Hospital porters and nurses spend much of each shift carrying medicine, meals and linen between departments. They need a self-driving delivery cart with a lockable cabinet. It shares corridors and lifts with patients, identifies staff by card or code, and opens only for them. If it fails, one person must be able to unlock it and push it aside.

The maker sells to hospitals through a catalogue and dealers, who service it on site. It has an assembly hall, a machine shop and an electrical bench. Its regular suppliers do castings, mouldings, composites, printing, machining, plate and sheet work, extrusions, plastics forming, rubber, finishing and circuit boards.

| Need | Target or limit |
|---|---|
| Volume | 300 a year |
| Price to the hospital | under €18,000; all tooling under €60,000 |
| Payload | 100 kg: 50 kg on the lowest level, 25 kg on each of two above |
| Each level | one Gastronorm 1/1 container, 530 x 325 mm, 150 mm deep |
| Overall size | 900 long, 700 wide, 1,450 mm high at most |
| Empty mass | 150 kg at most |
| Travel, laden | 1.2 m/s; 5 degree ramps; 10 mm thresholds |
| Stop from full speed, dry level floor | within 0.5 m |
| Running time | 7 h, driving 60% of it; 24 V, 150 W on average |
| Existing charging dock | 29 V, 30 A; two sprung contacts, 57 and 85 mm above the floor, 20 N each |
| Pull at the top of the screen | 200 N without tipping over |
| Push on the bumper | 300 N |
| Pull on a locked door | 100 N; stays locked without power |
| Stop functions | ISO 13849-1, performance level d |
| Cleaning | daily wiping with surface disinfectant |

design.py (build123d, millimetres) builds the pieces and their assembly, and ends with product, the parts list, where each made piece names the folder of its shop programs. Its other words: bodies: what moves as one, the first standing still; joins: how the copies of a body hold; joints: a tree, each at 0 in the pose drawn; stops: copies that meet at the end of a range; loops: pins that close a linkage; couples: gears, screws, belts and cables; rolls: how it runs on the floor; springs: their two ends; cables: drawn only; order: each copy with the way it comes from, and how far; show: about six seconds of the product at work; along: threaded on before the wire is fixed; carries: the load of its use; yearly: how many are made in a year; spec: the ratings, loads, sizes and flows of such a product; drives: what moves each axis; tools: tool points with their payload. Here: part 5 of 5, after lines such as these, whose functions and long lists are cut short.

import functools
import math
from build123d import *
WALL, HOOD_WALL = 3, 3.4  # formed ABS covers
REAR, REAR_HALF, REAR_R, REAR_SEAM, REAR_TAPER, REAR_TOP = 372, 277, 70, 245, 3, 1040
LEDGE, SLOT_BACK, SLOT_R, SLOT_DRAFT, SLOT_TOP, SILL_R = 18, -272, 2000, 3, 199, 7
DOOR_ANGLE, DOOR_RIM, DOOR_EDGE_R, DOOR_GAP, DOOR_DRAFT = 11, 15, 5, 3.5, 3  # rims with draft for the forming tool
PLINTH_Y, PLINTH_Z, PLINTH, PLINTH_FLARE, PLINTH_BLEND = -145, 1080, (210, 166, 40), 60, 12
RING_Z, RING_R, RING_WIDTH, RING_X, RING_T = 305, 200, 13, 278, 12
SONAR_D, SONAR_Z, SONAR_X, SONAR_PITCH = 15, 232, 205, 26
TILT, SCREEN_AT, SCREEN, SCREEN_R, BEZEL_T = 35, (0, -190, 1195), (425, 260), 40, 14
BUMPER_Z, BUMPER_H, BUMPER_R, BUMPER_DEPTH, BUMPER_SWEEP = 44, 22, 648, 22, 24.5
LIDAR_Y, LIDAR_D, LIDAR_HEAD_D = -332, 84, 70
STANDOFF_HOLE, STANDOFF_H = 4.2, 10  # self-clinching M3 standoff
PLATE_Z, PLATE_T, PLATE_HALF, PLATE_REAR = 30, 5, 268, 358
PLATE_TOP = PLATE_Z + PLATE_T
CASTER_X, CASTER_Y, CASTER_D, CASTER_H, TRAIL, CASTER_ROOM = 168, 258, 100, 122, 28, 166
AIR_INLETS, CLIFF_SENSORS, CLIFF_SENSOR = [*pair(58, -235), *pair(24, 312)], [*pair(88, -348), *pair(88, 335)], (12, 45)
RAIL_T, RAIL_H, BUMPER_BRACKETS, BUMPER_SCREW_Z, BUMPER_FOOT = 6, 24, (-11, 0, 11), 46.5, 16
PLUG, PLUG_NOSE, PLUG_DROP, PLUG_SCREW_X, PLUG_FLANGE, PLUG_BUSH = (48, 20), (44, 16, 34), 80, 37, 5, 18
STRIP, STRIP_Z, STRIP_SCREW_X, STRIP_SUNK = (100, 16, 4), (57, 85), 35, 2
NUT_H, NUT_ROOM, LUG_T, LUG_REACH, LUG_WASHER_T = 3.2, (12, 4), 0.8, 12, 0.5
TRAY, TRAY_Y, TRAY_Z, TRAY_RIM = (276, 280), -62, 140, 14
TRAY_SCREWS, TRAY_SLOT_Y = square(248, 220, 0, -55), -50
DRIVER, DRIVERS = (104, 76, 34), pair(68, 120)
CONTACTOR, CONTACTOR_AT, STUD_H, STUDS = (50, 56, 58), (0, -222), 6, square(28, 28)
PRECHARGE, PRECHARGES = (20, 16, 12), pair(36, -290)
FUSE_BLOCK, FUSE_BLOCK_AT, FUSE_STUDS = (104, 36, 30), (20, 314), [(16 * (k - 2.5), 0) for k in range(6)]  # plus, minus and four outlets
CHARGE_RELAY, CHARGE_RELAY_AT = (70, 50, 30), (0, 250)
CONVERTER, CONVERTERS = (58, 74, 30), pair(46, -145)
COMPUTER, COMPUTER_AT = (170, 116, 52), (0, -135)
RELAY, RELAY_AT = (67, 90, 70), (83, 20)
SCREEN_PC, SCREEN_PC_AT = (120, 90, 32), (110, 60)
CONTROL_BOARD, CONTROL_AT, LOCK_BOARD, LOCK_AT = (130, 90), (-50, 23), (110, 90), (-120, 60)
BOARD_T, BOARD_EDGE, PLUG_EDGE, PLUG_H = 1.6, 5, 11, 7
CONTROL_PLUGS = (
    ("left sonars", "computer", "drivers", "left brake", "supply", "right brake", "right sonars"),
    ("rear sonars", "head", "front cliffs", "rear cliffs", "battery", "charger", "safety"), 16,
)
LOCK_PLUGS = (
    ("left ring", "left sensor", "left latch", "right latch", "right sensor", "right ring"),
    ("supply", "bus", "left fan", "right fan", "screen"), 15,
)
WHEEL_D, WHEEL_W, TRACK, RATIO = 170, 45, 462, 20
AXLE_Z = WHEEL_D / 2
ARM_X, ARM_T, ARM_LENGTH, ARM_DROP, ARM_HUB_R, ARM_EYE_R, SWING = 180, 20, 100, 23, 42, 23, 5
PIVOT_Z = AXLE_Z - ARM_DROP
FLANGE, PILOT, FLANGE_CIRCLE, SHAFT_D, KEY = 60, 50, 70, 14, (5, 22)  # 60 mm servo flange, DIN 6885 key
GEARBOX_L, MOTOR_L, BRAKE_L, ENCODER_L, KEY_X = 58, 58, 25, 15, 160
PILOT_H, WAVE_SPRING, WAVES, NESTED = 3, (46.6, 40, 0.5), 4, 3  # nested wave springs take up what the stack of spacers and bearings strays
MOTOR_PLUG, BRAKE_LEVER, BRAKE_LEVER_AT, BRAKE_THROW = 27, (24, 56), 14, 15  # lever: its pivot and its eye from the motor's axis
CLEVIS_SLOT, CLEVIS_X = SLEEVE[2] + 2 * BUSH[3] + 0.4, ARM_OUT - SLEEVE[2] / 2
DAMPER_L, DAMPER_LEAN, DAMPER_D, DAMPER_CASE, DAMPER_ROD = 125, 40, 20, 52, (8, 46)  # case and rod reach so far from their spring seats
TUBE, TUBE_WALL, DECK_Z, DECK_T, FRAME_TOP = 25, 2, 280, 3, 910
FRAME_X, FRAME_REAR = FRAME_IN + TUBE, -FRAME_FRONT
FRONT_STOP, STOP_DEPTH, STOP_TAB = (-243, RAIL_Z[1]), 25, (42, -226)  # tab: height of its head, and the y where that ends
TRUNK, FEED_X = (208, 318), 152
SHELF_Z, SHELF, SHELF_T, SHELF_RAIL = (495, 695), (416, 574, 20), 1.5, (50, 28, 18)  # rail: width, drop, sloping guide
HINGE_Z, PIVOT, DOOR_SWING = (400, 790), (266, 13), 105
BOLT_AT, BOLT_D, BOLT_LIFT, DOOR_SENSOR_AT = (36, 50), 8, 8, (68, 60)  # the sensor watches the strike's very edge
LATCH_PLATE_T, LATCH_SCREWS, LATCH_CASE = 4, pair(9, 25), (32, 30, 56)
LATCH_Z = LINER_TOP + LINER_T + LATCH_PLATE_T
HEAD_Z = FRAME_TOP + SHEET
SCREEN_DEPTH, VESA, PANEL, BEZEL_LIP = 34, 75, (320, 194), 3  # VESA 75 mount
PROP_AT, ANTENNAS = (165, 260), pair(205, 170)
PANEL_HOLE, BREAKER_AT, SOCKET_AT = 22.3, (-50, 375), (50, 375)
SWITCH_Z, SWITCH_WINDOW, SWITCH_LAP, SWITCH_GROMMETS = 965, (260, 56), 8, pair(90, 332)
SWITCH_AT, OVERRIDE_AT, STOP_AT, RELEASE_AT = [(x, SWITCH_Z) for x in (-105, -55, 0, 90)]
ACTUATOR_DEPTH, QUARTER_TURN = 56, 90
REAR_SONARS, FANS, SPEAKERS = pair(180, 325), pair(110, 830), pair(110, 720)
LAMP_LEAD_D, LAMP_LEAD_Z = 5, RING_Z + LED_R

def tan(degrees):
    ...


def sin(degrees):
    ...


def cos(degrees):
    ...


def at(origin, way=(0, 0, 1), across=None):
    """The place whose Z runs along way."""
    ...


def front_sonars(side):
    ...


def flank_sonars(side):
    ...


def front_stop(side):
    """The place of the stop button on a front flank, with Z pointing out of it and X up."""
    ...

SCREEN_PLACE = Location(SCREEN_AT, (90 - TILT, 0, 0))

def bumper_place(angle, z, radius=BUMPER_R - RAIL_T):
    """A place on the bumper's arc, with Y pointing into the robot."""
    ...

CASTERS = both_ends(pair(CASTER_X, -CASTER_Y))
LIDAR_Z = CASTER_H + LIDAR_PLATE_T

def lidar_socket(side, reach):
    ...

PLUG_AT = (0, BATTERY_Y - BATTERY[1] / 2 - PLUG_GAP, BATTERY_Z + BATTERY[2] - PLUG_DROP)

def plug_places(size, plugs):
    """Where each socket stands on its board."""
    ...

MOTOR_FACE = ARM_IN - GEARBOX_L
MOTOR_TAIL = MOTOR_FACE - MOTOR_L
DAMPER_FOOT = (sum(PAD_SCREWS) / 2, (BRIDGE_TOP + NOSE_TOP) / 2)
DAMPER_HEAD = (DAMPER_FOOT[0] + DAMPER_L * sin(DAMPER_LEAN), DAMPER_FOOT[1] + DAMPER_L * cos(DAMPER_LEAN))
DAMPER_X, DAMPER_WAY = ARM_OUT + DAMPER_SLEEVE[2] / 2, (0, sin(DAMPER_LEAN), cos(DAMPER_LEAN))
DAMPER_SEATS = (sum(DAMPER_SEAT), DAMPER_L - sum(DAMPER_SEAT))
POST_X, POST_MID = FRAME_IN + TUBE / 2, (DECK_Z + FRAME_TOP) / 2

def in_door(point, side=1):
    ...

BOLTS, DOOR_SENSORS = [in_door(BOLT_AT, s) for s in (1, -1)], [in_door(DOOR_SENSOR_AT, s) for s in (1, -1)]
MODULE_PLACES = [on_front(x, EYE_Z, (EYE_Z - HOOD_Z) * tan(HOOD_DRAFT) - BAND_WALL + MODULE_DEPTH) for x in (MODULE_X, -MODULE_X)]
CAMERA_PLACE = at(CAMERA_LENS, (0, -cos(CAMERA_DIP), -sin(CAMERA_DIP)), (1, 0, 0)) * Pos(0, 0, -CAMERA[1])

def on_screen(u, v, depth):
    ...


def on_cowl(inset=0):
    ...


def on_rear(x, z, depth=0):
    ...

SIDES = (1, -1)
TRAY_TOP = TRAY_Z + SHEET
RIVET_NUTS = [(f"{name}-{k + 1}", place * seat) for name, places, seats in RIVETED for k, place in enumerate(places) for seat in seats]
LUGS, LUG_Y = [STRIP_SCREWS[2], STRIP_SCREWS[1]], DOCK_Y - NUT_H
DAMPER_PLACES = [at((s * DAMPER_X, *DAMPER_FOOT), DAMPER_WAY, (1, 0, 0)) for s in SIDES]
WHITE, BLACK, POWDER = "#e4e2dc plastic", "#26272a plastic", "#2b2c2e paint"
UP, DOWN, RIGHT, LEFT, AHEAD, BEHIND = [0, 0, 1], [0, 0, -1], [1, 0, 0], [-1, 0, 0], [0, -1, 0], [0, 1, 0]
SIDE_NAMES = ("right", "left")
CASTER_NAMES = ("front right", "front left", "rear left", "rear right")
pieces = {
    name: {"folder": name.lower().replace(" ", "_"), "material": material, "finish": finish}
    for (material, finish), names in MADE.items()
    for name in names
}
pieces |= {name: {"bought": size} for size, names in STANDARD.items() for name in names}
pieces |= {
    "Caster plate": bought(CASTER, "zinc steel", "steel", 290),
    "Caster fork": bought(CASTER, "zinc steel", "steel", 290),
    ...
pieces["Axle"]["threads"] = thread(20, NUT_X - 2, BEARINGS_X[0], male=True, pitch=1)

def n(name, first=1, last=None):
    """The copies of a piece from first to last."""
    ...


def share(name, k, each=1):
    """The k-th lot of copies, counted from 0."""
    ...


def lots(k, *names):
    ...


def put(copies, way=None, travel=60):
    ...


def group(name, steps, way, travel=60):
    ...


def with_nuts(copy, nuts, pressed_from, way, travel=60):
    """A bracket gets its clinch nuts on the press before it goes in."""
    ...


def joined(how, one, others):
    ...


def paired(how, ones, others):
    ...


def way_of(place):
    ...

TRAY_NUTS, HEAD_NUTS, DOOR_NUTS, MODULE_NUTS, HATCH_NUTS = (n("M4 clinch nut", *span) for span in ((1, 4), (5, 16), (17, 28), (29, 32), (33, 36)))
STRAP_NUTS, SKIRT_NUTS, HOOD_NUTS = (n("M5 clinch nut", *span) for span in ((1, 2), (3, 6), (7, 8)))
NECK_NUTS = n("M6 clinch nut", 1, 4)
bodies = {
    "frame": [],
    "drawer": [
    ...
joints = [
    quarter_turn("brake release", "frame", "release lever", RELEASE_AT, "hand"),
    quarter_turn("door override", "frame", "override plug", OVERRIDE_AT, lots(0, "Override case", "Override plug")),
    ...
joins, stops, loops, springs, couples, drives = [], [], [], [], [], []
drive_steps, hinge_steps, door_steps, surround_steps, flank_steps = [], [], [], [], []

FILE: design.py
for k, (s, side) in enumerate(zip(SIDES, SIDE_NAMES)):
    out, back, axle, Side = [s, 0, 0], [-s, 0, 0], [s * TRACK / 2, 0, AXLE_Z], side.title()
    one = lambda name: f"{name}-{k + 1}"
    bodies[f"{side} arm"] = lots(
        k, "Swing arm", ("Pivot bush", 2), "Bearing housing", ("Housing screw", 4),
        ("Bearing outer ring", 2), ("Outer spacer", 2), "Lip seal", "Hair guard", "Gearbox",
        "Motor stator", "Motor brake", "Motor encoder", ("Motor screw", 4), ("Wave spring", NESTED),
        "Pivot sleeve", "Caster pad", ("Pad screw", 2), "Caster plate", ("Caster screw", 4),
    )
    foot_screw, head_screw = share("Damper screw", k, 2)
    bodies[f"{side} arm"] += [f"Damper sleeve-{2 * k + 1}", foot_screw]
    bodies[f"{side} damper"], bodies[f"{side} damper rod"] = lots(k, "Damper case", "Damper spring"), lots(k, "Damper rod")
    bodies[f"{side} brake lever"] = lots(k, "Brake lever")
    bodies[f"{side} wheel"] = lots(
        k, "Axle", ("Bearing inner ring", 2), "Inner spacer", "Lock nut", "Key",
        "Gearbox output", "Wheel rim", "Wheel tread", ("Wheel screw", 5),
    )
    bodies[f"{side} rotor"] = lots(k, "Motor rotor", "Gearbox input", "Clamp screw")
    bodies[f"{side} bolt"] = lots(k, "Latch bolt")
    strike, door_nuts = f"{Side} strike-1", DOOR_NUTS[6 * k:6 * k + 6]
    tape = n("Seam tape") if s > 0 else []
    bonds = lots(k, "Rim bond", "Edge bond")
    fittings = [*tape, *bonds, *lots(k, "Door gasket", ("Hinge arm", 2), ("Hinge bush", 4), ("Door screw", 4), ("Strike screw", 2))]
    insert_magnets, disc_magnets = share("Insert magnet", k, 4), share("Disc magnet", k, 2)
    bodies[f"{side} door"] = [f"{Side} door panel-1", f"{Side} door skin-1", strike, *door_nuts, *fittings]
    joints += [
        {
            "name": f"{side} suspension", "type": "hinge", "on": "frame", "moves": f"{side} arm",
            "at": [s * CLEVIS_X, -ARM_LENGTH, PIVOT_Z], "axis": RIGHT, "range": [-SWING, SWING],
        },
        {"name": f"{side} damper", "type": "hinge", "on": "frame", "moves": f"{side} damper", "at": [s * DAMPER_X, *DAMPER_HEAD], "axis": RIGHT},
        {
            "name": f"{side} damper stroke", "type": "slide", "on": f"{side} damper", "moves": f"{side} damper rod",
            "at": list((DAMPER_PLACES[k] * Pos(0, 0, DAMPER_L / 2)).position), "axis": list(DAMPER_WAY),
        },
        {
            "name": f"{side} brake lever", "type": "hinge", "on": f"{side} arm", "moves": f"{side} brake lever",
            "at": [s * (MOTOR_TAIL - BRAKE_LEVER_AT), -BRAKE_LEVER[0], AXLE_Z], "axis": [0, 0, s], "range": [0, BRAKE_THROW],
        },
        {"name": f"{side} wheel", "type": "hinge", "on": f"{side} arm", "moves": f"{side} wheel", "at": axle, "axis": RIGHT},
        {"name": f"{side} rotor", "type": "hinge", "on": f"{side} arm", "moves": f"{side} rotor", "at": [s * MOTOR_FACE, 0, AXLE_Z], "axis": RIGHT},
        {
            "name": f"{side} latch", "type": "slide", "on": "frame", "moves": f"{side} bolt",
            "at": [*BOLTS[k], LATCH_Z], "axis": UP, "range": [0, BOLT_LIFT],
        },
        {
            "name": f"{side} door", "type": "hinge", "on": "frame", "moves": f"{side} door", "at": [*in_door(PIVOT, s), POST_MID],
            "axis": [0, 0, s], "range": [0, DOOR_SWING], "after": {f"{side} latch": BOLT_LIFT}, "holds_by": "hand",
        },
    ]
    stops += [
        {"joint": f"{side} suspension", "at": -SWING, "between": [one("Swing arm"), one("Buffer")]},
        {"joint": f"{side} suspension", "at": SWING, "between": [one("Swing arm"), f"Buffer-{k + 3}"]},
        {"joint": f"{side} door", "at": DOOR_SWING, "between": [f"Hinge arm-{2 * k + 1}", f"Stop pin-{2 * k + 1}"]},
    ]
    loops.append({"between": [f"{side} damper rod", f"{side} arm"], "at": [s * DAMPER_X, *DAMPER_FOOT], "axis": RIGHT})
    rod_seat, case_seat = [list((DAMPER_PLACES[k] * Pos(0, 0, z)).position) for z in DAMPER_SEATS]
    springs.append({"copy": one("Damper spring"), "from": [f"{side} damper", case_seat], "to": [f"{side} damper rod", rod_seat]})
    couples.append({
        "follows": f"{side} rotor", "drive": f"{side} wheel", "ratio": RATIO,
        "between": [one("Gearbox input"), one("Gearbox output")], "unit": True,
    })
    couples.append({"follows": f"{side} brake lever", "drive": "brake release", "ratio": BRAKE_THROW / QUARTER_TURN, "cable": True})
    # 0.8 N m x 20 x 0.9 gives 14 N m; 3000 rpm gives 150 rpm at the wheel, and 1.2 m/s takes 135.
    drives += [
        {"joint": f"{side} wheel", "by": [one("Motor stator"), one("Motor rotor")], "rated": 14, "peak": 30, "speed": 810, "brake": True},
        {"joint": f"{side} latch", "by": [one("Latch"), one("Latch bolt")], "rated": 20, "peak": 25, "speed": 100},
    ]
    joins += [
        *joined("press", one("Pivot sleeve"), [one("Swing arm"), *share("Pivot bush", k, 2)]),
        *[join for seat in (one("Clevis"), "Base plate-1") for join in joined("press", seat, share("Clevis dowel", k, 2))],
        *joined("press", one("Bearing housing"), [*share("Bearing outer ring", k, 2), one("Lip seal"), one("Hair guard")]),
        *joined("press", one("Axle"), [*share("Bearing inner ring", k, 2), one("Key")]),
        [one("Motor rotor"), one("Gearbox input"), "clamp"],
        # The door skin is bonded with elastic polyurethane adhesive on primer, along its rim and on the panel's folded edge.
        *joined("glue", f"{Side} door skin-1", bonds),
        *joined("glue", f"{Side} door panel-1", [*bonds, one("Door gasket"), *tape]),
        *joined("glue", f"{Side} surround-1", [one("Front tab"), one("Stop tab"), "Sill strap-1"]),
        *joined("press", f"{Side} surround-1", share("Ultrasonic head", k, 4)),
        *joined("glue", f"{Side} side shell-1", [one("Light ring"), one("LED strip"), one("Skirt rail")]),
        *joined("press", one("Skirt rail"), SKIRT_NUTS[2 * k:2 * k + 2]),
        [one("Bearer"), one("Damper lug"), "weld"],
        # The magnets of insert and disc sit on the screw heads that they hide. The insert is pulled by its notch; the disc tips out when its rim is pressed.
        *joined("glue", one("Side insert"), insert_magnets),
        *joined("glue", one("Side disc"), disc_magnets),
        *paired("magnet", [*disc_magnets, *insert_magnets], share("Shell screw", k, 6)),
        *joined("press", f"{Side} door panel-1", door_nuts),
        *joined("press", one("Module bracket"), MODULE_NUTS[2 * k:2 * k + 2]),
    ]
    hub = [
        put([one("Bearing housing")]),
        put([f"Bearing outer ring-{2 * k + 2}", f"Bearing inner ring-{2 * k + 2}"], back),
        put([f"Outer spacer-{2 * k + 2}", one("Inner spacer")], back),
        put([f"Bearing outer ring-{2 * k + 1}", f"Bearing inner ring-{2 * k + 1}"], back),
        put([one("Lip seal")], out),
        put([one("Axle")], out, 120),
        put([one("Lock nut")], back),
        put([f"Outer spacer-{2 * k + 1}"], back),
        put([one("Key")], BEHIND),
        *[put([spring], back) for spring in share("Wave spring", k, NESTED)[::-1]],
    ]
    drive_steps += group(f"{side} drive", [
        put([one("Swing arm")]),
        put([one("Pivot sleeve")], back, 80),
        put([f"Pivot bush-{2 * k + 1}"], RIGHT),
        put([f"Pivot bush-{2 * k + 2}"], LEFT),  # pressing closes the bushes, so their bore is sized last: one mandrel through both, to PIVOT_BORE
        *group(f"{side} clevis", [put([one("Clevis")]), put([one("Column")], UP), put([one("Roof screw")], DOWN, 110)], UP, 130),
        put([one("Pivot pin")], out, 120),
        put([one("Pivot clip")], UP),
        put([one("Set screw")], [0, -s, 0]),
        put([one("Caster pad")], DOWN),
        put(share("Pad screw", k, 2), UP),
        put(lots(k, "Caster plate", "Caster fork", "Caster wheel"), DOWN),
        put(share("Caster screw", k, 4), DOWN, 130),
        put(lots(k, "Gearbox", "Gearbox input", "Gearbox output"), back),
        *group(f"{side} hub", hub, out, 80),
        put(share("Housing screw", k, 4), out, 80),
        put(lots(k, "Motor stator", "Motor rotor", "Motor brake", "Brake lever", "Motor encoder"), back),
        put(share("Motor screw", k, 4), back, 110),
        put([one("Clamp screw")], [0, 0, s]),
        put([one("Hair guard")], out),
        put(lots(k, "Wheel rim", "Wheel tread"), out),
        put(share("Wheel screw", k, 5), out),
        put(lots(k, "Damper case", "Damper rod", "Damper spring", ("Damper sleeve", 2)), out),
        put([foot_screw], out),
    ], UP, 200)
    drive_steps += [put(share("Clevis dowel", k, 2), DOWN, 25), put(share("Clevis screw", k, 4), DOWN, 25)]
    forward, inward = [s * sin(DOOR_ANGLE), -cos(DOOR_ANGLE), 0], [-s * sin(DOOR_ANGLE), cos(DOOR_ANGLE), 0]
    arm_steps = []
    for h in (2 * k, 2 * k + 1):
        arm, bracket = f"Hinge arm-{h + 1}", f"Hinge bracket-{h + 1}"
        arm_steps += group(f"hinge arm {h + 1}", [
            put([arm]), put([f"Hinge bush-{2 * h + 1}"], UP), put([f"Hinge bush-{2 * h + 2}"], DOWN),
        ], inward)
        joins += [*joined("press", arm, share("Hinge bush", h, 2)), [bracket, f"Stop pin-{h + 1}", "press"]]
    hinge_steps += [put(lots(k, copies), AHEAD, 100) for copies in (("Hinge bracket", 2), ("Bracket washer", 4), ("Bracket screw", 4))]
    hinge_steps += group(f"{side} door panel", [
        put([f"{Side} door panel-1"]),
        put(door_nuts, forward, 8),
        put([strike], inward),
        *arm_steps,
        put([*share("Strike screw", k, 2), *share("Door screw", k, 4)], inward),
        put([one("Door gasket")], inward),
        *[put([copy], LEFT) for copy in tape],
    ], forward, 100)
    hinge_steps += [put(share("Hinge pin", k, 2), UP), put(share("Stop pin", k, 2), UP), put(share("Hinge clip", k, 2), AHEAD)]
    # The skins are bonded last, with spacers in their gaps; hinges and strikes unscrew from the inside.
    door_steps += [put(bonds, forward), put([f"{Side} door skin-1"], forward)]
    heads = [put([copy], way_of(place)) for copy, place in zip(share("Ultrasonic head", k, 4), [*front_sonars(s), *flank_sonars(s)])]
    surround_steps += group(
        f"{side} surround",
        [
            put([f"{Side} surround-1"]), put([one("Front tab"), one("Stop tab")], back), *heads,
            put([one("Front stop button")], way_of(front_stop(s))), put([f"Panel nut-{k + 5}"], -front_stop(s).z_axis.direction),
        ],
        out,
    )
    flank_steps += [
        put(share("Tab screw", k, 4), out),
        *group(f"{side} shell", [put([f"{Side} side shell-1"]), *with_nuts(one("Skirt rail"), SKIRT_NUTS[2 * k:2 * k + 2], UP, back)], out),
        put(share("Shell screw", k, 6), out),
        put(share("Skirt rail screw", k, 2), DOWN, 25),
        *group(f"{side} insert", [put([one("Side insert")]), put(insert_magnets, back)], out),
        put([one("LED strip")], out),
        put([one("Light ring")], out),
        *group(f"{side} disc", [put([one("Side disc")]), put(disc_magnets, back)], out),
    ]

for k, ((x, y), name) in enumerate(zip(CASTERS, CASTER_NAMES)):
    bodies[f"{name} fork"], bodies[f"{name} caster"] = share("Caster fork", k), share("Caster wheel", k)
    joints += [
        {
            "name": f"{name} swivel", "type": "hinge", "on": f"{SIDE_NAMES[k]} arm" if y < 0 else "frame",
            "moves": f"{name} fork", "at": [x, y, CASTER_H - 10], "axis": UP,
        },
        {
            "name": f"{name} caster", "type": "hinge", "on": f"{name} fork",
            "moves": f"{name} caster", "at": [x, y + TRAIL, CASTER_D / 2], "axis": RIGHT,
        },
    ]

# The frame is MIG welded in a jig, with no bead on the faces toward the liner; the liner is TIG welded; the fixed covers and their tabs are bonded with acrylic adhesive.
joins += [
    *joined("weld", "Deck-1", [*n("Bearer", 1, 2), *n("Frame post", 1, 4), *n("Side rail", 1, 2)]),
    *[[f"Side rail-{r + 1}", f"Frame post-{p + r % 2}", "weld"] for r in range(6) for p in (1, 3)],
    *joined("weld", "Cross rail-1", n("Frame post", 1, 2)),
    *joined("weld", "Cross rail-2", n("Frame post", 3, 4)),
    *[[rail, side_rail, "weld"] for rail in n("Cross rail", 3, 4) for side_rail in n("Side rail", 5, 6)],
    *[[plate, wall, "weld"] for plate in ("Liner floor-1", "Liner roof-1", "Cabinet face-1") for wall in ("Right liner-1", "Left liner-1")],
    *joined("weld", "Cabinet face-1", ["Liner floor-1", "Liner roof-1"]),
    ["Right liner-1", "Left liner-1", "weld"],
    ["Liner roof-1", "Latch plate-1", "weld"],
    *joined("rests", "Shelf-1", n("Shelf rail", 1, 2)),
    *joined("rests", "Shelf-2", n("Shelf rail", 3, 4)),
    *joined("press", "Electronics tray-1", [*TRAY_NUTS, *n("Standoff", 1, 4)]),
    *joined("press", "Head plate-1", [*HEAD_NUTS, *n("Standoff", 5, 8)]),
    *joined("press", "Head stand-1", NECK_NUTS),
    *joined("press", "Hood tab-1", HOOD_NUTS),
    *joined("press", "Battery tray-1", [*STRAP_NUTS, *HATCH_NUTS]),
    *paired("press", n("Shelf rail", 1, 4), n("Shelf stud", 1, 4)),
    *[[tube_copy, f"Rivet nut-{k + 1}", "crimp"] for k, (tube_copy, _) in enumerate(RIVET_NUTS)],
    *joined("glue", "Head plate-1", n("Antenna", 1, 2)),
    ["Bumper rail-1", "Bumper-1", "glue"],
    *joined("glue", "Fascia-1", n("Skirt bracket", 1, 2)),
    *joined("glue", "Rear cover-1", [*n("Skirt bracket", 3, 4), *n("Rear tab", 1, 4)]),
    *joined("press", "Rear cover-1", n("Ultrasonic head", 9, 10)),
    ["Battery strap-1", "Strap pad-1", "glue"],
    ["Floor cover-1", "Floor tape-1", "glue"],
    ["Cabinet face-1", "Mouth trim-1", "glue"],
    *joined("glue", "Head stand-1", n("Hood pad", 1, 2)),
    ["Hood-1", "Hood tab-1", "glue"],
    *joined("glue", "Sensor band-1", ["Hood-1", "Camera window-1"]),
]


def ledge_steps(k):
    name = f"ledge {k + 1}"
    steps = [put(share("Shelf rail", k)), put(share("Shelf stud", k), DOWN, 8)]
    return [{"group": name, "steps": steps}, {"put": [f"@{name}"], "path": [[-SIDES[k % 2] * 60, 0, 0], [0, -700, 0]]}]


def rivet_step(way):
    return put([f"Rivet nut-{k + 1}" for k, (_, place) in enumerate(RIVET_NUTS) if place.z_axis.direction == Vector(way)], way, 20)


FACING = way_of(SCREEN_PLACE)
AVERTED = [-v for v in FACING]
bumper_ways = [[-sin(a), cos(a), 0] for a in BUMPER_BRACKETS]
order = [
    put(["Base plate-1"]),
    put([*n("Buffer", 1, 2), *n("Base post", 1, 9), *n("Tray post", 1, 4), *n("Cliff sensor", 1, 4)], UP),
    put(n("Post screw", 1, 13), DOWN, 25),
    *drive_steps,
    put([*n("Motor driver", 1, 2), "Contactor-1", *n("Precharge resistor", 1, 2), "Converter 12 V-1", "Converter 5 V-1", "Charge relay-1"], UP, 150),
    put(n("Unit screw", 1, 16), UP, 150),
    *group("charging block", [
        put(["Charging block-1"]),
        *[step for k in (0, 1) for step in group(f"strip {k + 1}", [
            put(share("Charging strip", k)), put(share("Strip screw", k, 2), BEHIND), put(share("Terminal nut", k, 2), AHEAD),
        ], BEHIND)],
        *[put(copies, AHEAD) for copies in (n("Terminal nut", 5, 8), n("Ring lug", 1, 2), n("Terminal washer", 1, 2), n("Terminal nut", 9, 10))],
    ], UP, 100),
    put(n("Block screw", 1, 2), DOWN, 25),
    *group("bumper", [
        put(["Bumper rail-1"]),
        *[put(share(name, k), way) for k, way in enumerate(bumper_ways) for name in ("Bumper bracket", "Rail screw")],
        put(["Bumper-1", "Right bumper cap-1", "Left bumper cap-1"], AHEAD),
    ], UP),
    put(n("Bumper screw", 1, 3), UP),
    *group("electronics", [
        put(["Electronics tray-1"]),
        put([*TRAY_NUTS, *n("Standoff", 1, 4)], DOWN),
        put(["Navigation computer-1", "Safety relay-1", "Control board-1"], UP),
        put([*n("Unit screw", 17, 20), *n("Board screw", 1, 4)], UP, 80),
    ], UP, 200),
    put(n("Tray screw", 1, 4), UP, 200),
    *group("bridge", [
        put(["Caster bridge-1"]),
        *[put(lots(k, "Caster plate", "Caster fork", "Caster wheel"), DOWN) for k in (2, 3)],
        put(n("Caster screw", 9, 16), DOWN, 130),
        put(n("Column", 3, 4), UP),
        put([*n("Column screw", 1, 2), *n("Buffer", 3, 4)], DOWN),
        *group("plug", [
            put(["Plug hanger-1"]), put(["Battery plug-1", *n("Plug contact", 1, 3)], AHEAD),
            put(n("Plug bush", 1, 2), AHEAD), put(n("Plug screw", 1, 2), AHEAD),
        ], AHEAD),
        put(n("Hanger screw", 1, 2), DOWN),
    ], UP, 150),
    put(n("Bridge screw", 1, 4), UP),
    *group("lidar", [put(["Lidar plate-1"]), put(["Lidar-1", "Lidar window-1"], UP), put(n("Lidar screw", 1, 3), DOWN)], UP),
    put(n("Lidar plate screw", 1, 3), UP, 100),
    *group("battery drawer", [
        put(["Battery tray-1"]),
        put(STRAP_NUTS, DOWN, 8),
        put(HATCH_NUTS, AHEAD, 8),
        put(["Hatch-1"], BEHIND),
        put(n("Hatch screw", 1, 4), BEHIND),
        *[
            put(lots(k, *names), way)
            for k, (out, back) in enumerate(((RIGHT, LEFT), (LEFT, RIGHT)))
            for names, way in ((["Slide rail", "Slide runner"], out), ([("Runner screw", 2)], back), (["Slide bracket"], out), ([("Slide screw", 2)], out))
        ],
        put(["Battery-1"], UP, 200),
        *group("strap", [put(["Battery strap-1"]), put(["Strap pad-1"], DOWN, 80)], UP, 80),
        put(n("Battery screw", 1, 2), UP, 100),
        put(["Drawer handle-1"], BEHIND),
        put(n("Handle screw", 1, 2), AHEAD),
    ], BEHIND, 300),
    put(n("Slide foot screw", 1, 4), UP, 150),
    *group("fascia", [put(["Fascia-1"]), put(n("Skirt bracket", 1, 2), BEHIND, 130)], UP, 220),
    put(n("Skirt screw", 1, 2), UP, 90),
    *group("frame", [
        put(["Deck-1"]),
        put(n("Bearer", 1, 2), DOWN),
        put(n("Damper lug", 1, 2), DOWN),
        put(n("Frame post", 1, 4), UP),
        put([f"Side rail-{r}" for r in (1, 3, 5)], RIGHT),
        put([f"Side rail-{r}" for r in (2, 4, 6)], LEFT),
        put(n("Cross rail", 1, 4), UP),
        *[rivet_step(way) for way in (RIGHT, LEFT, AHEAD, UP)],
        put([*n("Grommet", 1, 4), "Fuse block-1"], UP),
        put(n("Deck screw", 1, 2), UP),
    ], UP, 120),
    put(n("Bearer screw", 1, 4), UP),
    put(["Damper screw-2"], RIGHT),
    put(["Damper screw-4"], LEFT),
    put(["Drawer lock-1", "Lock plug-1"], BEHIND),
    put(["Barrel nut-3"], AHEAD),
    {"put": ["Lock cam-1"], "path": [[0, -8, 0], [0, 0, 60]]},
    put(["Cam washer-1"], AHEAD),
    put(["Cam screw-1"], AHEAD),
    {"group": "liner", "steps": [
        put(["Liner floor-1"]), put(["Right liner-1"], UP), put(["Left liner-1"], UP),
        put(["Liner roof-1"], UP), put(["Latch plate-1"], UP), put(["Cabinet face-1"], AHEAD),
    ]},
    put(["@liner"], AHEAD, 700),
    put(["Mouth trim-1"], AHEAD),
    {"group": "floor cover", "steps": [put(["Floor cover-1"]), put(["Floor tape-1"], DOWN)]},
    {"put": ["@floor cover"], "path": [[0, 0, 80], [0, -700, 0]]},
    put(n("Cover screw", 1, 8), UP),
    put(n("Liner shim", 1, 8), UP, 30),
    *[step for k in range(4) for step in ledge_steps(k)],
    *[put([f"Shelf screw-{r + first}" for r in (0, 1, 4, 5)], [-s, 0, 0], 30) for s, first in zip(SIDES, (1, 3))],
    {"put": n("Shelf", 1, 2), "path": [[0, 0, 6], [0, -700, 0]]},
    *hinge_steps,
    *group("surround", [*surround_steps, put(["Sill strap-1"], BEHIND, 200)], [0, -cos(SLOT_DRAFT), sin(SLOT_DRAFT)], 250),
    *door_steps,
    put(lots(0, "Latch", "Latch bolt"), UP),
    put(lots(1, "Latch", "Latch bolt"), UP),
    put([*n("Latch screw", 1, 4), *n("Door sensor", 1, 2)], UP),
    *group("head", [
        put(["Head plate-1"]),
        put([*HEAD_NUTS, *n("Standoff", 5, 8)], DOWN),
        *group("camera", [
            put(["Camera bracket-1"]), put(["Depth camera-1"], way_of(CAMERA_PLACE)), put(n("Camera screw", 1, 2), -CAMERA_PLACE.z_axis.direction),
        ], UP),
        *[
            step
            for k, place in enumerate(MODULE_PLACES)
            for step in with_nuts(f"Module bracket-{k + 1}", MODULE_NUTS[2 * k:2 * k + 2], -place.z_axis.direction, UP)
        ],
        put(["Lock board-1", "Screen computer-1", *n("Antenna", 1, 2), *n("Hood prop", 1, 2)], UP),
        put([*n("Board screw", 5, 8), *n("Head unit screw", 1, 12)], UP, 200),
    ], UP, 100),
    *with_nuts("Head stand-1", NECK_NUTS, DOWN, UP),
    put(["Grommet-5", *n("Hood pad", 1, 2)], UP),
    *group("switch panel", [
        put(["Switch panel-1"]),
        put(n("Grommet", 6, 7), UP),
        *[put(lots(0, *names), BEHIND, 80) for names in (("Stop button", "Main switch"), ("Release case", "Release lever"), ("Override case", "Override plug"))],
        put([*n("Panel nut", 1, 2), *n("Barrel nut", 1, 2)], AHEAD, 80),
    ], UP),
    put([*n("Head screw", 1, 2), *n("Stand screw", 1, 6)], UP, 200),
    *group("rear cover", [
        put(["Rear cover-1"]),
        put([*n("Skirt bracket", 3, 4), *n("Rear tab", 1, 4), *n("Fan", 1, 2), *n("Speaker", 1, 2)], AHEAD, 130),
        put(["Breaker-1", "Charging socket-1", *n("Ultrasonic head", 9, 10), *n("Grille screw", 1, 4), *n("Fan screw", 1, 8)], BEHIND),
        put([*n("Panel nut", 3, 4), *n("Fan nut", 1, 8)], AHEAD),
    ], BEHIND, 200),
    *[{"put": share("Skirt screw", k + 2), "path": [[0, 0, 40], [0, -80, 0], [s * 100, 0, 0]]} for k, s in enumerate(SIDES)],
    *flank_steps,
    *[
        put(copies, way_of(place))
        for k, (name, place) in enumerate(zip(("Code scanner", "Card reader"), MODULE_PLACES))
        for copies in (n(name), share("Module screw", k, 2))
    ],
    # Hood and band come off as one: a little forward, clear of reader and scanner, then up.
    {"group": "hood", "steps": [
        put(["Hood-1"]),
        *with_nuts("Hood tab-1", HOOD_NUTS, AHEAD, [0, -sin(30), -cos(30)], 120),
        *group("band", [put(["Sensor band-1"]), put(["Camera window-1"], BEHIND)], AHEAD, 100),
    ]},
    {"put": ["@hood"], "path": [[0, -11, 2], [0, 0, 250]]},
    put(n("Hood screw", 1, 2), BEHIND),
    put(n("Neck spacer", 1, 4), UP),
    *group("neck", [put(["Screen neck-1"]), put(["Neck grommet-1"], DOWN), put(["Neck grommet-2"], FACING)], UP),
    put(n("Neck screw", 1, 4), UP),
    *group("screen", [
        put(["Screen bezel-1"]), put(["Touch display-1"], AVERTED),
        put(["Screen back-1"], AVERTED), put(n("Bezel screw", 1, 6), AVERTED),
    ], FACING),
    put(n("VESA screw", 1, 4), AVERTED, 30),
    put(["Neck cowl-1"], [0, cos(15), sin(15)], 200),
    put(n("Cowl screw", 1, 2), way_of(on_cowl()[0]), 100),
]

# ================================================================ cables
#
# Rails
#   24 V, 50 A: battery, its plug, breaker, fuse block. The main switch wakes the pack.
#   24 V switched, once for each side: a 20 A fuse, a pole of the contactor and a servo driver, on 2 x 2.5 mm2; 13 A running, 30 A for
#       seconds. 100 ohm across each pole keep the driver's capacitors charged, and pass 0.24 A at most: the poles close without inrush.
#   24 V, 3 A: its own fuse in the block, 0.33 mm2 to the control board, which feeds safety relay, brakes and floor sensors
#       and makes 5 V, 0.5 A for the ultrasonic heads. Through the safety relay it feeds the drivers' logic and the encoders,
#       which stay on when the contactor is open.
#   24 V, 15 A: its own fuse, 1.5 mm2 to the two converters.
#   12 V: converter to the navigation computer (5 A fuse; through it the lidar) and to the lock board (10 A fuse, 1 mm2; through it
#       the screen computer and the display). Each output of the lock board has a fuse of its own.
#   5 V, 5 A: converter to the screen computer's USB hub, for scanner and reader.
#   Charge, 29 V, 30 A, on 6 mm2 to the plug's third pole, the pack's fused one-way input: from the socket directly, and from the strips
#       through the charge relay, which the dock's own voltage closes. Both charge a pack that is flat or switched off. The relay's
#       ideal diode keeps a charger in the socket off the strips. Each has a black 6 mm2 return: the socket to the fuse block's
#       minus stud, the relay to the plug's common pole.
# Loads and inputs
#   Wheel motors: each on its servo driver, motor cable. Encoders and Hall sensors: the same driver, encoder cable; a second lead takes
#       each encoder to the safety relay's speed monitor.
#   Brakes: two switched outputs of the control board, fed through the safety relay, brake leads.
#   Stop buttons (in series, with the brake release's contact), bumper and the lidar's protective field: two channels each into the safety
#       relay. A lead of its own to each driver carries quick stop, two channels of safe torque off, and the logic supply.
#   Every stop: the relay orders the quick stop, 2.4 m/s2, and watches the ramp on both encoders. At standstill, or as soon as a wheel
#       lags the ramp, it takes the torque off and drops the brakes. No processor or bus of the robot's has a part in this.
#   Only a stop button, the brake release or a fault also opens the contactor. Its mirror contact comes back in the coil's lead,
#       and a welded pole bars the restart.
#   The relay itself mutes bumper and field, only while both encoders show reverse at 0.1 m/s or less; the stop buttons are never muted.
#       It also switches the field's length, by the speed that both encoders show.
#   Drivers, battery and lock board: CAN from the control board, which talks to the navigation computer by a serial lead.
#   Lidar (Ethernet) and depth camera (USB): navigation computer. Ultrasonic heads: three RS485 chains on the control board.
#   Floor sensors: four inputs of the control board. One of its outputs can hold the charge relay open.
#   Latches, light rings and fans: switched outputs of the lock board. Door sensors and bolt switches: its inputs; a door counts as
#       locked only when its sensor sees the strike and its bolt is down.
#   Display, scanner, reader, speakers and antennas: screen computer, which hangs on the navigation computer by Ethernet.
# A lead is drawn as one sheath, whatever its cores; loom ties, most lugs and the in-line plugs behind each cover are left out

UNDER_TRAY, UNDER_BRIDGE, OVER_TRAY, FEED_Z, TRUNK_TOP, LANE = 131, 110, 234, 214, 960, 4.5
SLACK_Z, BREAKER_Y, RED, BOWDEN_R = AXLE_Z + 15, REAR - 33, "#b3261e plastic", 50
_ = None  # this coordinate stays as it was


def run(d, *points, finish="black rubber", ends_on="frame", radius=None):
    """A cable along straight runs, its corners rounded to three diameters; one that ends on a swing arm hangs free from its last corner."""
    corners = [Vector(*points[0])]
    for point in points[1:]:
        corners.append(Vector(*[was if v is None else v for v, was in zip(point, corners[-1])]))
    ways = [(b - a).normalized() for a, b in zip(corners, corners[1:])]
    through = [("frame", corners[0], ways[0])]
    for corner, before, after in zip(corners[1:], ways, ways[1:]):
        lead = (radius or 3.2 * d) * tan(before.get_angle(after) / 2)
        through += [("frame", corner - before * lead, before), ("frame", corner + after * lead, after)]
    if ends_on != "frame":
        del through[-2:]
    through.append((ends_on, corners[-1], ways[-1]))
    return {"d": d, "finish": finish, "through": [[body, [round(v, 2) for v in point], [round(v, 3) for v in way]] for body, point, way in through]}


def lead_in(end, way, reach):
    """The last straight run of a cable, which leaves end along way."""
    return [tuple(e + reach * w for e, w in zip(end, way)), tuple(end)]


def socket(size, middle, floor, side=1):
    """Gives the run into a bought unit's socket, x from the unit's middle."""
    return lambda x, reach: lead_in((middle[0] + x, middle[1] + side * (size[1] / 2 - 5), floor + size[2] / 2 - 3), (0, side, 0), reach)


def plugs(size, rows, middle, floor):
    """Gives the run down into a board's socket."""
    places, top = plug_places(size, rows), floor + STANDOFF_H + BOARD_T + PLUG_H
    return lambda name, reach, aside=0: lead_in((middle[0] + places[name][0] + aside, middle[1] + places[name][1], top), UP, reach)


def stud(k):
    top = PLATE_TOP + CONTACTOR[2] + STUD_H
    return lead_in((CONTACTOR_AT[0] + STUDS[k][0], CONTACTOR_AT[1] + STUDS[k][1], top), UP, UNDER_TRAY - top)


def precharge_lead(k):
    """From the side of a contactor's stud to the resistor of that pole."""
    (u, v), (x, y) = STUDS[k], PRECHARGES[k % 2]
    side, lane = SIDES[k % 2], x + math.copysign(5, u * v)
    return run(
        2, (CONTACTOR_AT[0] + u + 4 * side, CONTACTOR_AT[1] + v, PLATE_TOP + CONTACTOR[2] + STUD_H / 2), (lane, _, _),
        (_, y + 24, _), *lead_in((lane, y + PRECHARGE[1] / 2, PLATE_TOP + PRECHARGE[2] / 2), BEHIND, 16), finish=RED,
    )


def trunk(side, across, level, top=None):
    """One of four places in the loom that passes the battery and climbs behind the liner."""
    u, v = across * LANE, level * LANE
    return [
        (side * (FEED_X + u), 165, OVER_TRAY + v), (_, 235 - u, _),
        (side * (TRUNK[0] + u), 272 - u, _), (_, TRUNK[1] - v, _), (_, _, top or TRUNK_TOP - v),
    ]


def feed(side, across, level, top):
    """One of four places in the loom under it, which comes up beside the fuse block."""
    return [(side * (FEED_X + across * LANE), 135, FEED_Z + level * LANE), (_, TRUNK[1] - level * LANE, _), (_, _, top)]


def fused(k, level):
    top = DECK_Z + FUSE_BLOCK[2] + STUD_H
    return lead_in((FUSE_BLOCK_AT[0] + FUSE_STUDS[k][0], FUSE_BLOCK_AT[1], top), UP, level - top)


def brake_cable(side):
    """A Bowden cable from the release lever to one brake: the sheath ends on the brake's lug, the wire on its lever."""
    x, y = RELEASE_AT[0], SWITCH_GROMMETS[0][1] + side * LANE
    cable = run(
        5, (x, y, SWITCH_Z - 10), (_, _, 840), (side * (FEED_X + LANE), TRUNK[1] - LANE, 480), (_, _, FEED_Z + LANE),
        (_, -BRAKE_LEVER[1], _), (_, _, AXLE_Z), (side * MOTOR_TAIL, _, _), ends_on=f"{NAME[side]} arm", radius=BOWDEN_R,
    )
    cable["through"] = [
        ["release lever", [x, y, SWITCH_Z - 6], DOWN], *cable["through"],
        [f"{NAME[side]} brake lever", [side * (MOTOR_TAIL - BRAKE_LEVER_AT + 2), -BRAKE_LEVER[1], AXLE_Z], [-side, 0, 0]],
    ]
    return cable


def behind(place, depth, reach, aside=0):
    """The run into the back of what stands at place."""
    return lead_in((place * Pos(0, aside, -depth)).position, -place.z_axis.direction, reach)


def leaving(points):
    return points[::-1]


control, lock = plugs(CONTROL_BOARD, CONTROL_PLUGS, CONTROL_AT, TRAY_Z), plugs(LOCK_BOARD, LOCK_PLUGS, LOCK_AT, FRAME_TOP)
computer, relay, screen_pc = socket(COMPUTER, COMPUTER_AT, TRAY_TOP), socket(RELAY, RELAY_AT, TRAY_TOP), socket(SCREEN_PC, SCREEN_PC_AT, HEAD_Z)
contactor, monitor = socket(CONTACTOR, CONTACTOR_AT, PLATE_TOP), socket(RELAY, RELAY_AT, TRAY_TOP, -1)
driver = lambda s, x, reach: socket(DRIVER, DRIVERS[s < 0], PLATE_TOP)(s * x, reach)
converter = lambda s, x, reach: socket(CONVERTER, CONVERTERS[s < 0], PLATE_TOP)(s * x, reach)
pack = lambda x, z, reach: lead_in((x, PLUG_AT[1] - PLUG_FLANGE, PLUG_AT[2] + z), AHEAD, reach)
on_motor = lambda s, x, y, reach: lead_in((s * x, y, AXLE_Z), BEHIND, reach)
head = lambda place, aside, reach: behind(place, 18, reach, aside)
charge_in, charge_out = [socket(CHARGE_RELAY, CHARGE_RELAY_AT, PLATE_TOP, side) for side in SIDES]
cliff = lambda k, reach: lead_in((*CLIFF_SENSORS[k], PLATE_Z + CLIFF_SENSOR[1]), UP, reach)
latch = lambda s, z, reach: lead_in((BOLTS[s < 0][0], BOLTS[s < 0][1] + LATCH_CASE[1] / 2, LATCH_Z + z), BEHIND, reach)
lidar = lambda s, reach: behind(Pos(0, LIDAR_Y, LIDAR_Z) * lidar_socket(s, LIDAR_D / 2 + 11) * Rot(180, 0, 0), 0, reach)
LUG_X = STRIP_SCREW_X - LUG_REACH
MINUS_LUG = (FUSE_BLOCK_AT[0] + FUSE_STUDS[5][0] + 4, FUSE_BLOCK_AT[1], DECK_Z + FUSE_BLOCK[2] + 4)  # on the side of the minus stud
BUMPER_END = bumper_place(BUMPER_SWEEP, BUMPER_Z + 2, BUMPER_R) * at((14, 0, 0), AHEAD)
FRONT_HEADS = {s: front_sonars(s)[::s] for s in SIDES}
NAME = dict(zip(SIDES, SIDE_NAMES))

cables = [
    # Battery, breaker, fuses, charging and main switch
    run(
        7, *leaving(pack(-14, 3, 28)), (LANE - FEED_X, _, FEED_Z + LANE), *feed(-1, -1, 1, BREAKER_AT[1]),
        *lead_in((BREAKER_AT[0] - 10, BREAKER_Y, BREAKER_AT[1]), LEFT, 20), finish=RED,
    ),
    run(7, (BREAKER_AT[0] + 10, BREAKER_Y, BREAKER_AT[1]), (BREAKER_AT[0] + 20, _, _), *fused(2, BREAKER_AT[1]), finish=RED),
    run(7, *leaving(pack(0, 3, 28)), (FEED_X - LANE, _, FEED_Z + LANE), *feed(1, -1, 1, 340), *fused(5, 340)),
    run(6, *leaving(pack(17.5, -5, 22)), (_, _, UNDER_BRIDGE), (20, 205, _), *charge_out(20, 25), finish=RED),
    run(6, *leaving(pack(3, -5, 22)), (_, _, SLACK_Z), (-20, 205, _), *charge_out(-20, 25)),
    *[run(5, (s * LUG_X, LUG_Y - 9, z), (_, 322, _), *charge_in(s * LUG_X, 20), finish=colour) for s, z, colour in zip(SIDES, STRIP_Z[::-1], (RED, BLACK))],
    run(
        6, *leaving(behind(on_rear(*SOCKET_AT), 30, 22)), (_, _, 420), (140, 342, _), (200, 358, 390), (_, _, SLACK_Z),
        (110, 350, _), (60, 345, _), (10.5, 300, _), (_, PLUG_AT[1] - PLUG_FLANGE - 22, _), *pack(10.5, -5, 22), finish=RED,
    ),
    run(6, *leaving(behind(Pos(7, 0, 0) * on_rear(*SOCKET_AT), 30, 28)), (110, 334, _), (_, _, MINUS_LUG[2]), MINUS_LUG),

    run(3, *leaving(control("charger", 14)), (-4, 102, _), (_, _, UNDER_BRIDGE), (0, 205, _), *charge_out(0, 25)),
    run(3, *leaving(pack(-22, 7, 12)), (_, _, OVER_TRAY - LANE), (LANE - FEED_X, 140, _), *trunk(-1, -1, -1, SWITCH_Z + 18), *behind(on_rear(*SWITCH_AT, WALL), 36, 14)),
    run(4, *leaving(control("battery", 19)), *pack(-18, -6, 40)),
    # Drives
    run(
        7, *leaving(stud(0)), (100, -170, _), (_, 60, _), (116, 118, _), (_, _, 190),
        *feed(1, -1, -1, 351), *fused(4, 351), finish=RED,
    ),
    run(
        7, *leaving(stud(1)), (24, -256, _), (108, -175, _), (_, -10, _), (FEED_X + LANE, 40, _), (_, _, FEED_Z - LANE),
        *feed(1, 1, -1, 362)[1:], *fused(3, 362), finish=RED,
    ),
    *[precharge_lead(k) for k in range(4)],
    *[run(7, *leaving(stud(k)), (s * 86, -150, _), (_, 85, _), (s * 103, 135, 105), (_, 180, _), *driver(s, 35, 27)) for s, k in zip(SIDES, (2, 3))],
    *[run(
        7, *leaving(driver(s, 4, 27)), (_, _, SLACK_Z), (_, 130, _),
        *on_motor(s, MOTOR_TAIL + 18, FLANGE / 2 + MOTOR_PLUG, 20), ends_on=f"{NAME[s]} arm",
    ) for s in SIDES],
    *[run(
        5, *leaving(driver(s, -42, 18)), (_, _, SLACK_Z), (_, 100, _),
        *on_motor(s, MOTOR_TAIL - BRAKE_L - 7, FLANGE / 2, 20), ends_on=f"{NAME[s]} arm",
    ) for s in SIDES],
    *[run(
        3, *leaving(control(f"{NAME[s]} brake", 18)), (s * 42, TRAY_SLOT_Y + 8, _), (_, _, UNDER_TRAY), (_, 75, _),
        (_, _, 105), *on_motor(s, MOTOR_TAIL - 12, FLANGE / 2 - 2, 20), ends_on=f"{NAME[s]} arm",
    ) for s in SIDES],
    run(4, *leaving(control("drivers", 18)), (_, TRAY_SLOT_Y + 8, _), (_, _, UNDER_TRAY), (-56, 60, _), (-43, 120, 95), (_, 169, _), *driver(-1, -25, 16)),
    run(3, *leaving(driver(-1, -33, 26)), *driver(1, -33, 26)),
    *[brake_cable(s) for s in SIDES],
    # Supplies and the stop circuit
    run(
        5, *leaving(converter(-1, -9, 33)), (-100, _, 60), (_, _, UNDER_TRAY), (_, 60, _), (-116, 118, _), (_, _, 190),
        *feed(-1, -1, -1, 340), *fused(0, 340),
    ),
    run(5, *leaving(converter(-1, -20, 22)), *converter(1, -14.5, 22)),
    run(4, *leaving(control("supply", 40)), (-FEED_X - LANE, 30, FEED_Z - LANE), *feed(-1, 1, -1, 354), *fused(1, 354)),
    run(
        5, *leaving(contactor(0, 22)), (_, _, UNDER_TRAY), (20, TRAY_SLOT_Y, _), (_, _, 160),
        (32, 10, _), (_, 80, 170), *relay(-26, 20),
    ),
    run(4, *leaving(control("safety", 28)), (30, 92, 185), *relay(-19, 34)),
    run(4, *leaving(relay(-4, 36)), (_, _, 112), (58, 140, _), (_, 172, _), *driver(1, -10, 19)),
    run(4, *leaving(relay(4, 24)), (_, _, 146), (-64, _, _), (_, _, 112), (_, 172, _), *driver(-1, -10, 19)),
    *[run(
        4, *leaving(monitor(8 * s - 12, 21)), (_, _, 116 - 4 * s), (24 * s + 10, -50, _),
        *lead_in((s * (MOTOR_TAIL - BRAKE_L - 7), -FLANGE / 2, AXLE_Z), AHEAD, 20), ends_on=f"{NAME[s]} arm",
    ) for s in SIDES],
    run(
        4, *leaving(relay(27.5, 18)), (146, _, _), (_, -110, _), (235, -130, _), (245, -170, 120),
        (_, _, 60), (272, -220, 46), *behind(BUMPER_END, 0, 38),
    ),
    run(4, *leaving(relay(17, 18)), (_, _, 218), (_, -100, _), (-70, -200, 212), (_, -212, 165), *lidar(-1, 55)),
    run(
        5, *leaving(relay(22, 26)), (_, _, OVER_TRAY - LANE), (140, 135, _), *trunk(1, -1, -1, SWITCH_Z + 24),
        (110, 296, 985), *behind(on_rear(*STOP_AT, WALL), 46, 27),
    ),
    run(3, *leaving(behind(on_rear(*STOP_AT, WALL), 46, 22, -6)), *behind(on_rear(*RELEASE_AT, WALL), ACTUATOR_DEPTH, 12, -9)),
    *[run(
        3, tuple((front_stop(s) * Pos(10, 0, 4 - STOP_DEPTH)).position), (_, _, 921), (s * 240, _, _), (_, 293 - 4 * s, _), (-6, _, _),
        *lead_in((-6, REAR - WALL - 46, SWITCH_Z + 3 * s), AHEAD, 30 + 4 * s),
    ) for s in SIDES],  # from the front stop buttons to the rear one
    run(5, *leaving(converter(-1, 9, 19)), (_, _, 112), (_, TRAY_SLOT_Y - 4, _), (_, _, 145), *computer(-62, 22)),
    run(
        5, *leaving(converter(-1, 20, 19)), (_, _, 112), (-76, TRAY_SLOT_Y - 2, _), (_, _, 205),
        (-FEED_X - LANE, -10, OVER_TRAY + LANE), *trunk(-1, 1, 1), (-205, 230, 955), *lock("supply", 26),
    ),
    run(
        5, *leaving(converter(1, 14.5, 19)), (_, _, 112), (54, TRAY_SLOT_Y, _), (_, _, OVER_TRAY - LANE),
        (FEED_X + LANE, 10, _), *trunk(1, 1, -1), (205, 220, 965), *screen_pc(51, 34),
    ),
    # Computers, lidar, camera and floor sensors
    run(4, *leaving(control("computer", 32)), (-50, -55, 195), *computer(-34, 18)),
    run(6, *leaving(computer(0, 22)), (_, _, 206), (70, -200, _), (_, -212, 165), *lidar(1, 55)),
    run(
        5, *leaving(computer(34, 19)), (_, _, OVER_TRAY + LANE), (FEED_X - LANE, 60, _), *trunk(1, -1, 1),
        (203, -200, 962), (60, -240, 1020), *behind(CAMERA_PLACE, 0, 40),
    ),
    run(
        6, *leaving(computer(68, 22)), (_, _, OVER_TRAY + LANE),
        (FEED_X + LANE, -10, _), *trunk(1, 1, 1), (212, 200, 945), *screen_pc(40, 45),
    ),
    run(4, *leaving(control("head", 80)), (LANE - FEED_X, 120, _), *trunk(-1, -1, 1), (-195, 230, 955), *lock("bus", 32)),
    *[run(
        3, *leaving(control("front cliffs", 66, 2 * s)), (-50 + 4 * s, -100, _), (s * 88, -208, _), (_, _, 100), *cliff(s < 0, 25),
    ) for s in SIDES],
    *[run(
        3, *leaving(control("rear cliffs", 14, 2 * s)), (-56 + 2 * s, 104, _), (_, _, UNDER_BRIDGE),
        (_, 215, _), (s * 80, 270, _), *cliff(2 + (s < 0), 35),
    ) for s in SIDES],
    # Ultrasonic heads
    *[run(
        3, *leaving(control(f"{NAME[s]} sonars", 90)), (s * 120, -150, _),
        (s * 150, -250, SONAR_Z), *head(FRONT_HEADS[s][0], 2, 30),
    ) for s in SIDES],
    *[run(3, *leaving(head(FRONT_HEADS[s][0], -2, 14)), *head(FRONT_HEADS[s][1], -2, 14)) for s in SIDES],
    *[run(
        3, *leaving(head(FRONT_HEADS[s][1], 2, 30)), (s * 265, -245, 240), (_, _, 330),
        (s * 243, -240, 400), *head(flank_sonars(s)[0], 0, 22),
    ) for s in SIDES],
    *[run(3, *leaving(head(flank_sonars(s)[0], 3, 12)), *head(flank_sonars(s)[1], 0, 12)) for s in SIDES],
    run(
        3, *leaving(control("rear sonars", 71)), (-FEED_X - LANE, 100, _), *trunk(-1, 1, -1, REAR_SONARS[1][1] - 2),
        *head(on_rear(*REAR_SONARS[1]), -2, 22),
    ),
    run(3, *leaving(head(on_rear(*REAR_SONARS[1]), 2, 16)), (_, _, 440), (REAR_SONARS[0][0], _, _), *head(on_rear(*REAR_SONARS[0]), 0, 16)),
    # Latches, lights and fans
    *[run(
        3, *leaving(lock(f"{NAME[s]} latch", 20 + 3 * s)), (-40 + s * 12, -50, _), (s * 22, -210, _), *latch(s, 36, 40),
    ) for s in SIDES],
    *[run(
        4, *leaving(lead_in((OVERRIDE_AT[0] + 3 * s, REAR - WALL - ACTUATOR_DEPTH - 1, SWITCH_Z), AHEAD, 40)),
        (_, 120, 995), (_, -60, _), (s * 26, -220, 975), *latch(s, 48, 30), radius=BOWDEN_R,
    ) for s in SIDES],  # Bowden cables from the override key
    *[run(
        3, *leaving(lock(f"{NAME[s]} sensor", 20 + 10 * s)), (-40 + s * 26, -55, _),
        (s * 54, -210, _), *lead_in((*DOOR_SENSORS[s < 0], LATCH_Z + 14), UP, 26),
    ) for s in SIDES],
    *[run(
        3, *leaving(lock(f"{NAME[s]} ring", 40)), (s * 200, 0, 950),
        (s * (FRAME_X + 4), 0, 935), (_, _, LAMP_LEAD_Z), (s * (RING_X + 0.5), _, _),
    ) for s in SIDES],
    *[run(
        3, *leaving(lock(f"{NAME[s]} fan", 16)), (s * (SWITCH_GROMMETS[0][0] + 6), 235, 935), (_, SWITCH_GROMMETS[0][1], _),
        (_, _, 898), *lead_in((FANS[s < 0][0], REAR - WALL - 10, FANS[0][1] + 30), UP, 14),
    ) for s in SIDES],
    # Screen computer
    run(5, *leaving(lock("screen", 26)), (20, 125, 935), *screen_pc(-52, 22)),
    run(8, *leaving(screen_pc(-15, 34)), (_, _, 990), (0, -60, _), (0, PLINTH_Y, _), *behind(on_screen(0, 0, 0), SCREEN_DEPTH - WALL, 23.8)),
    run(4, *leaving(screen_pc(8, 20)), (_, _, 972), (150, -200, _), *behind(MODULE_PLACES[0], 0, 40)),
    run(4, *leaving(screen_pc(-38, 18)), (_, _, 975), (-130, -30, _), (-150, -200, _), *behind(MODULE_PLACES[1], 0, 40)),
    *[run(
        3, *leaving(screen_pc(-14 + 8 * s, 45)), (s * (SWITCH_GROMMETS[0][0] - 6), 240, 928), (_, SWITCH_GROMMETS[0][1], _),
        (_, _, 890), (s * 84, 310, 870), (_, _, SPEAKERS[0][1]), *behind(on_rear(*SPEAKERS[s < 0]), WALL + 24, 16),
    ) for s in SIDES],
    *[run(
        3, *leaving(screen_pc(19 + 4 * s, 55)), (_, _, 947), (s * 119, ANTENNAS[0][1] + 20, _),
        *lead_in((s * (ANTENNAS[0][0] - 24), ANTENNAS[0][1], HEAD_Z + 5), (-s, 0, 0), 20),
    ) for s in SIDES],
]

doors = lambda angle: {f"{side} door": angle for side in SIDE_NAMES}
latches = lambda lift: {f"{side} latch": lift for side in SIDE_NAMES}
swivels = lambda angle: {f"{name} swivel": angle for name in CASTER_NAMES}

product = {
    "name": "Hospital delivery robot",
    "yearly": 300,
    "pieces": pieces,
    "bodies": bodies,
    "joins": joins,
    "joints": joints,
    "stops": stops,
    "loops": loops,
    "springs": springs,
    "couples": couples,
    "drives": drives,
    "cables": cables,
    "rolls": {"along": AHEAD, "wheels": [
        *[[f"{side} wheel", f"Wheel tread-{k + 1}"] for k, side in enumerate(SIDE_NAMES)],
        *[[f"{name} caster", f"Caster wheel-{k + 1}"] for k, name in enumerate(CASTER_NAMES)],
    ]},
    "tools": [{"on": "Liner floor-1", "at": [0, 0, SHELF_Z[0]], "payload_kg": 100}],
    "carries": [{"on": ["Floor cover-1"], "newtons": 500}, {"on": ["Shelf-1"], "newtons": 250}, {"on": ["Shelf-2"], "newtons": 250}],
    "order": order,
    "show": [
        {"move": {"roll": 700}, "seconds": 1.8},
        {"move": latches(BOLT_LIFT), "light": True, "seconds": 0.3},
        {"move": doors(DOOR_SWING), "seconds": 1.3},
        {"move": doors(0), "seconds": 1.2},
        {"move": {**latches(0), **swivels(180)}, "seconds": 0.5},
        {"move": {"roll": 0}, "seconds": 1.5},
    ],
    # It takes 92 W standing and 186 W driving laden; driving 60% of the time, 85% of its 1280 Wh last 7 hours.
    "spec": {
        "size": [625, 805, 1300], "grams": 125000, "volts": 24, "watts": 150, "run_hours": 7,
        "loads": [
            {
                "on": "Screen bezel-1", "newtons": 200, "way": [round(v, 3) for v in FACING],
                "at": [round(v) for v in on_screen(0, SCREEN[1] / 2 - 10, 0).position],
            },
            {"on": "Bumper rail-1", "newtons": 300, "way": BEHIND},
            {"joint": "right door", "newtons": 100},
        ],
    },
}
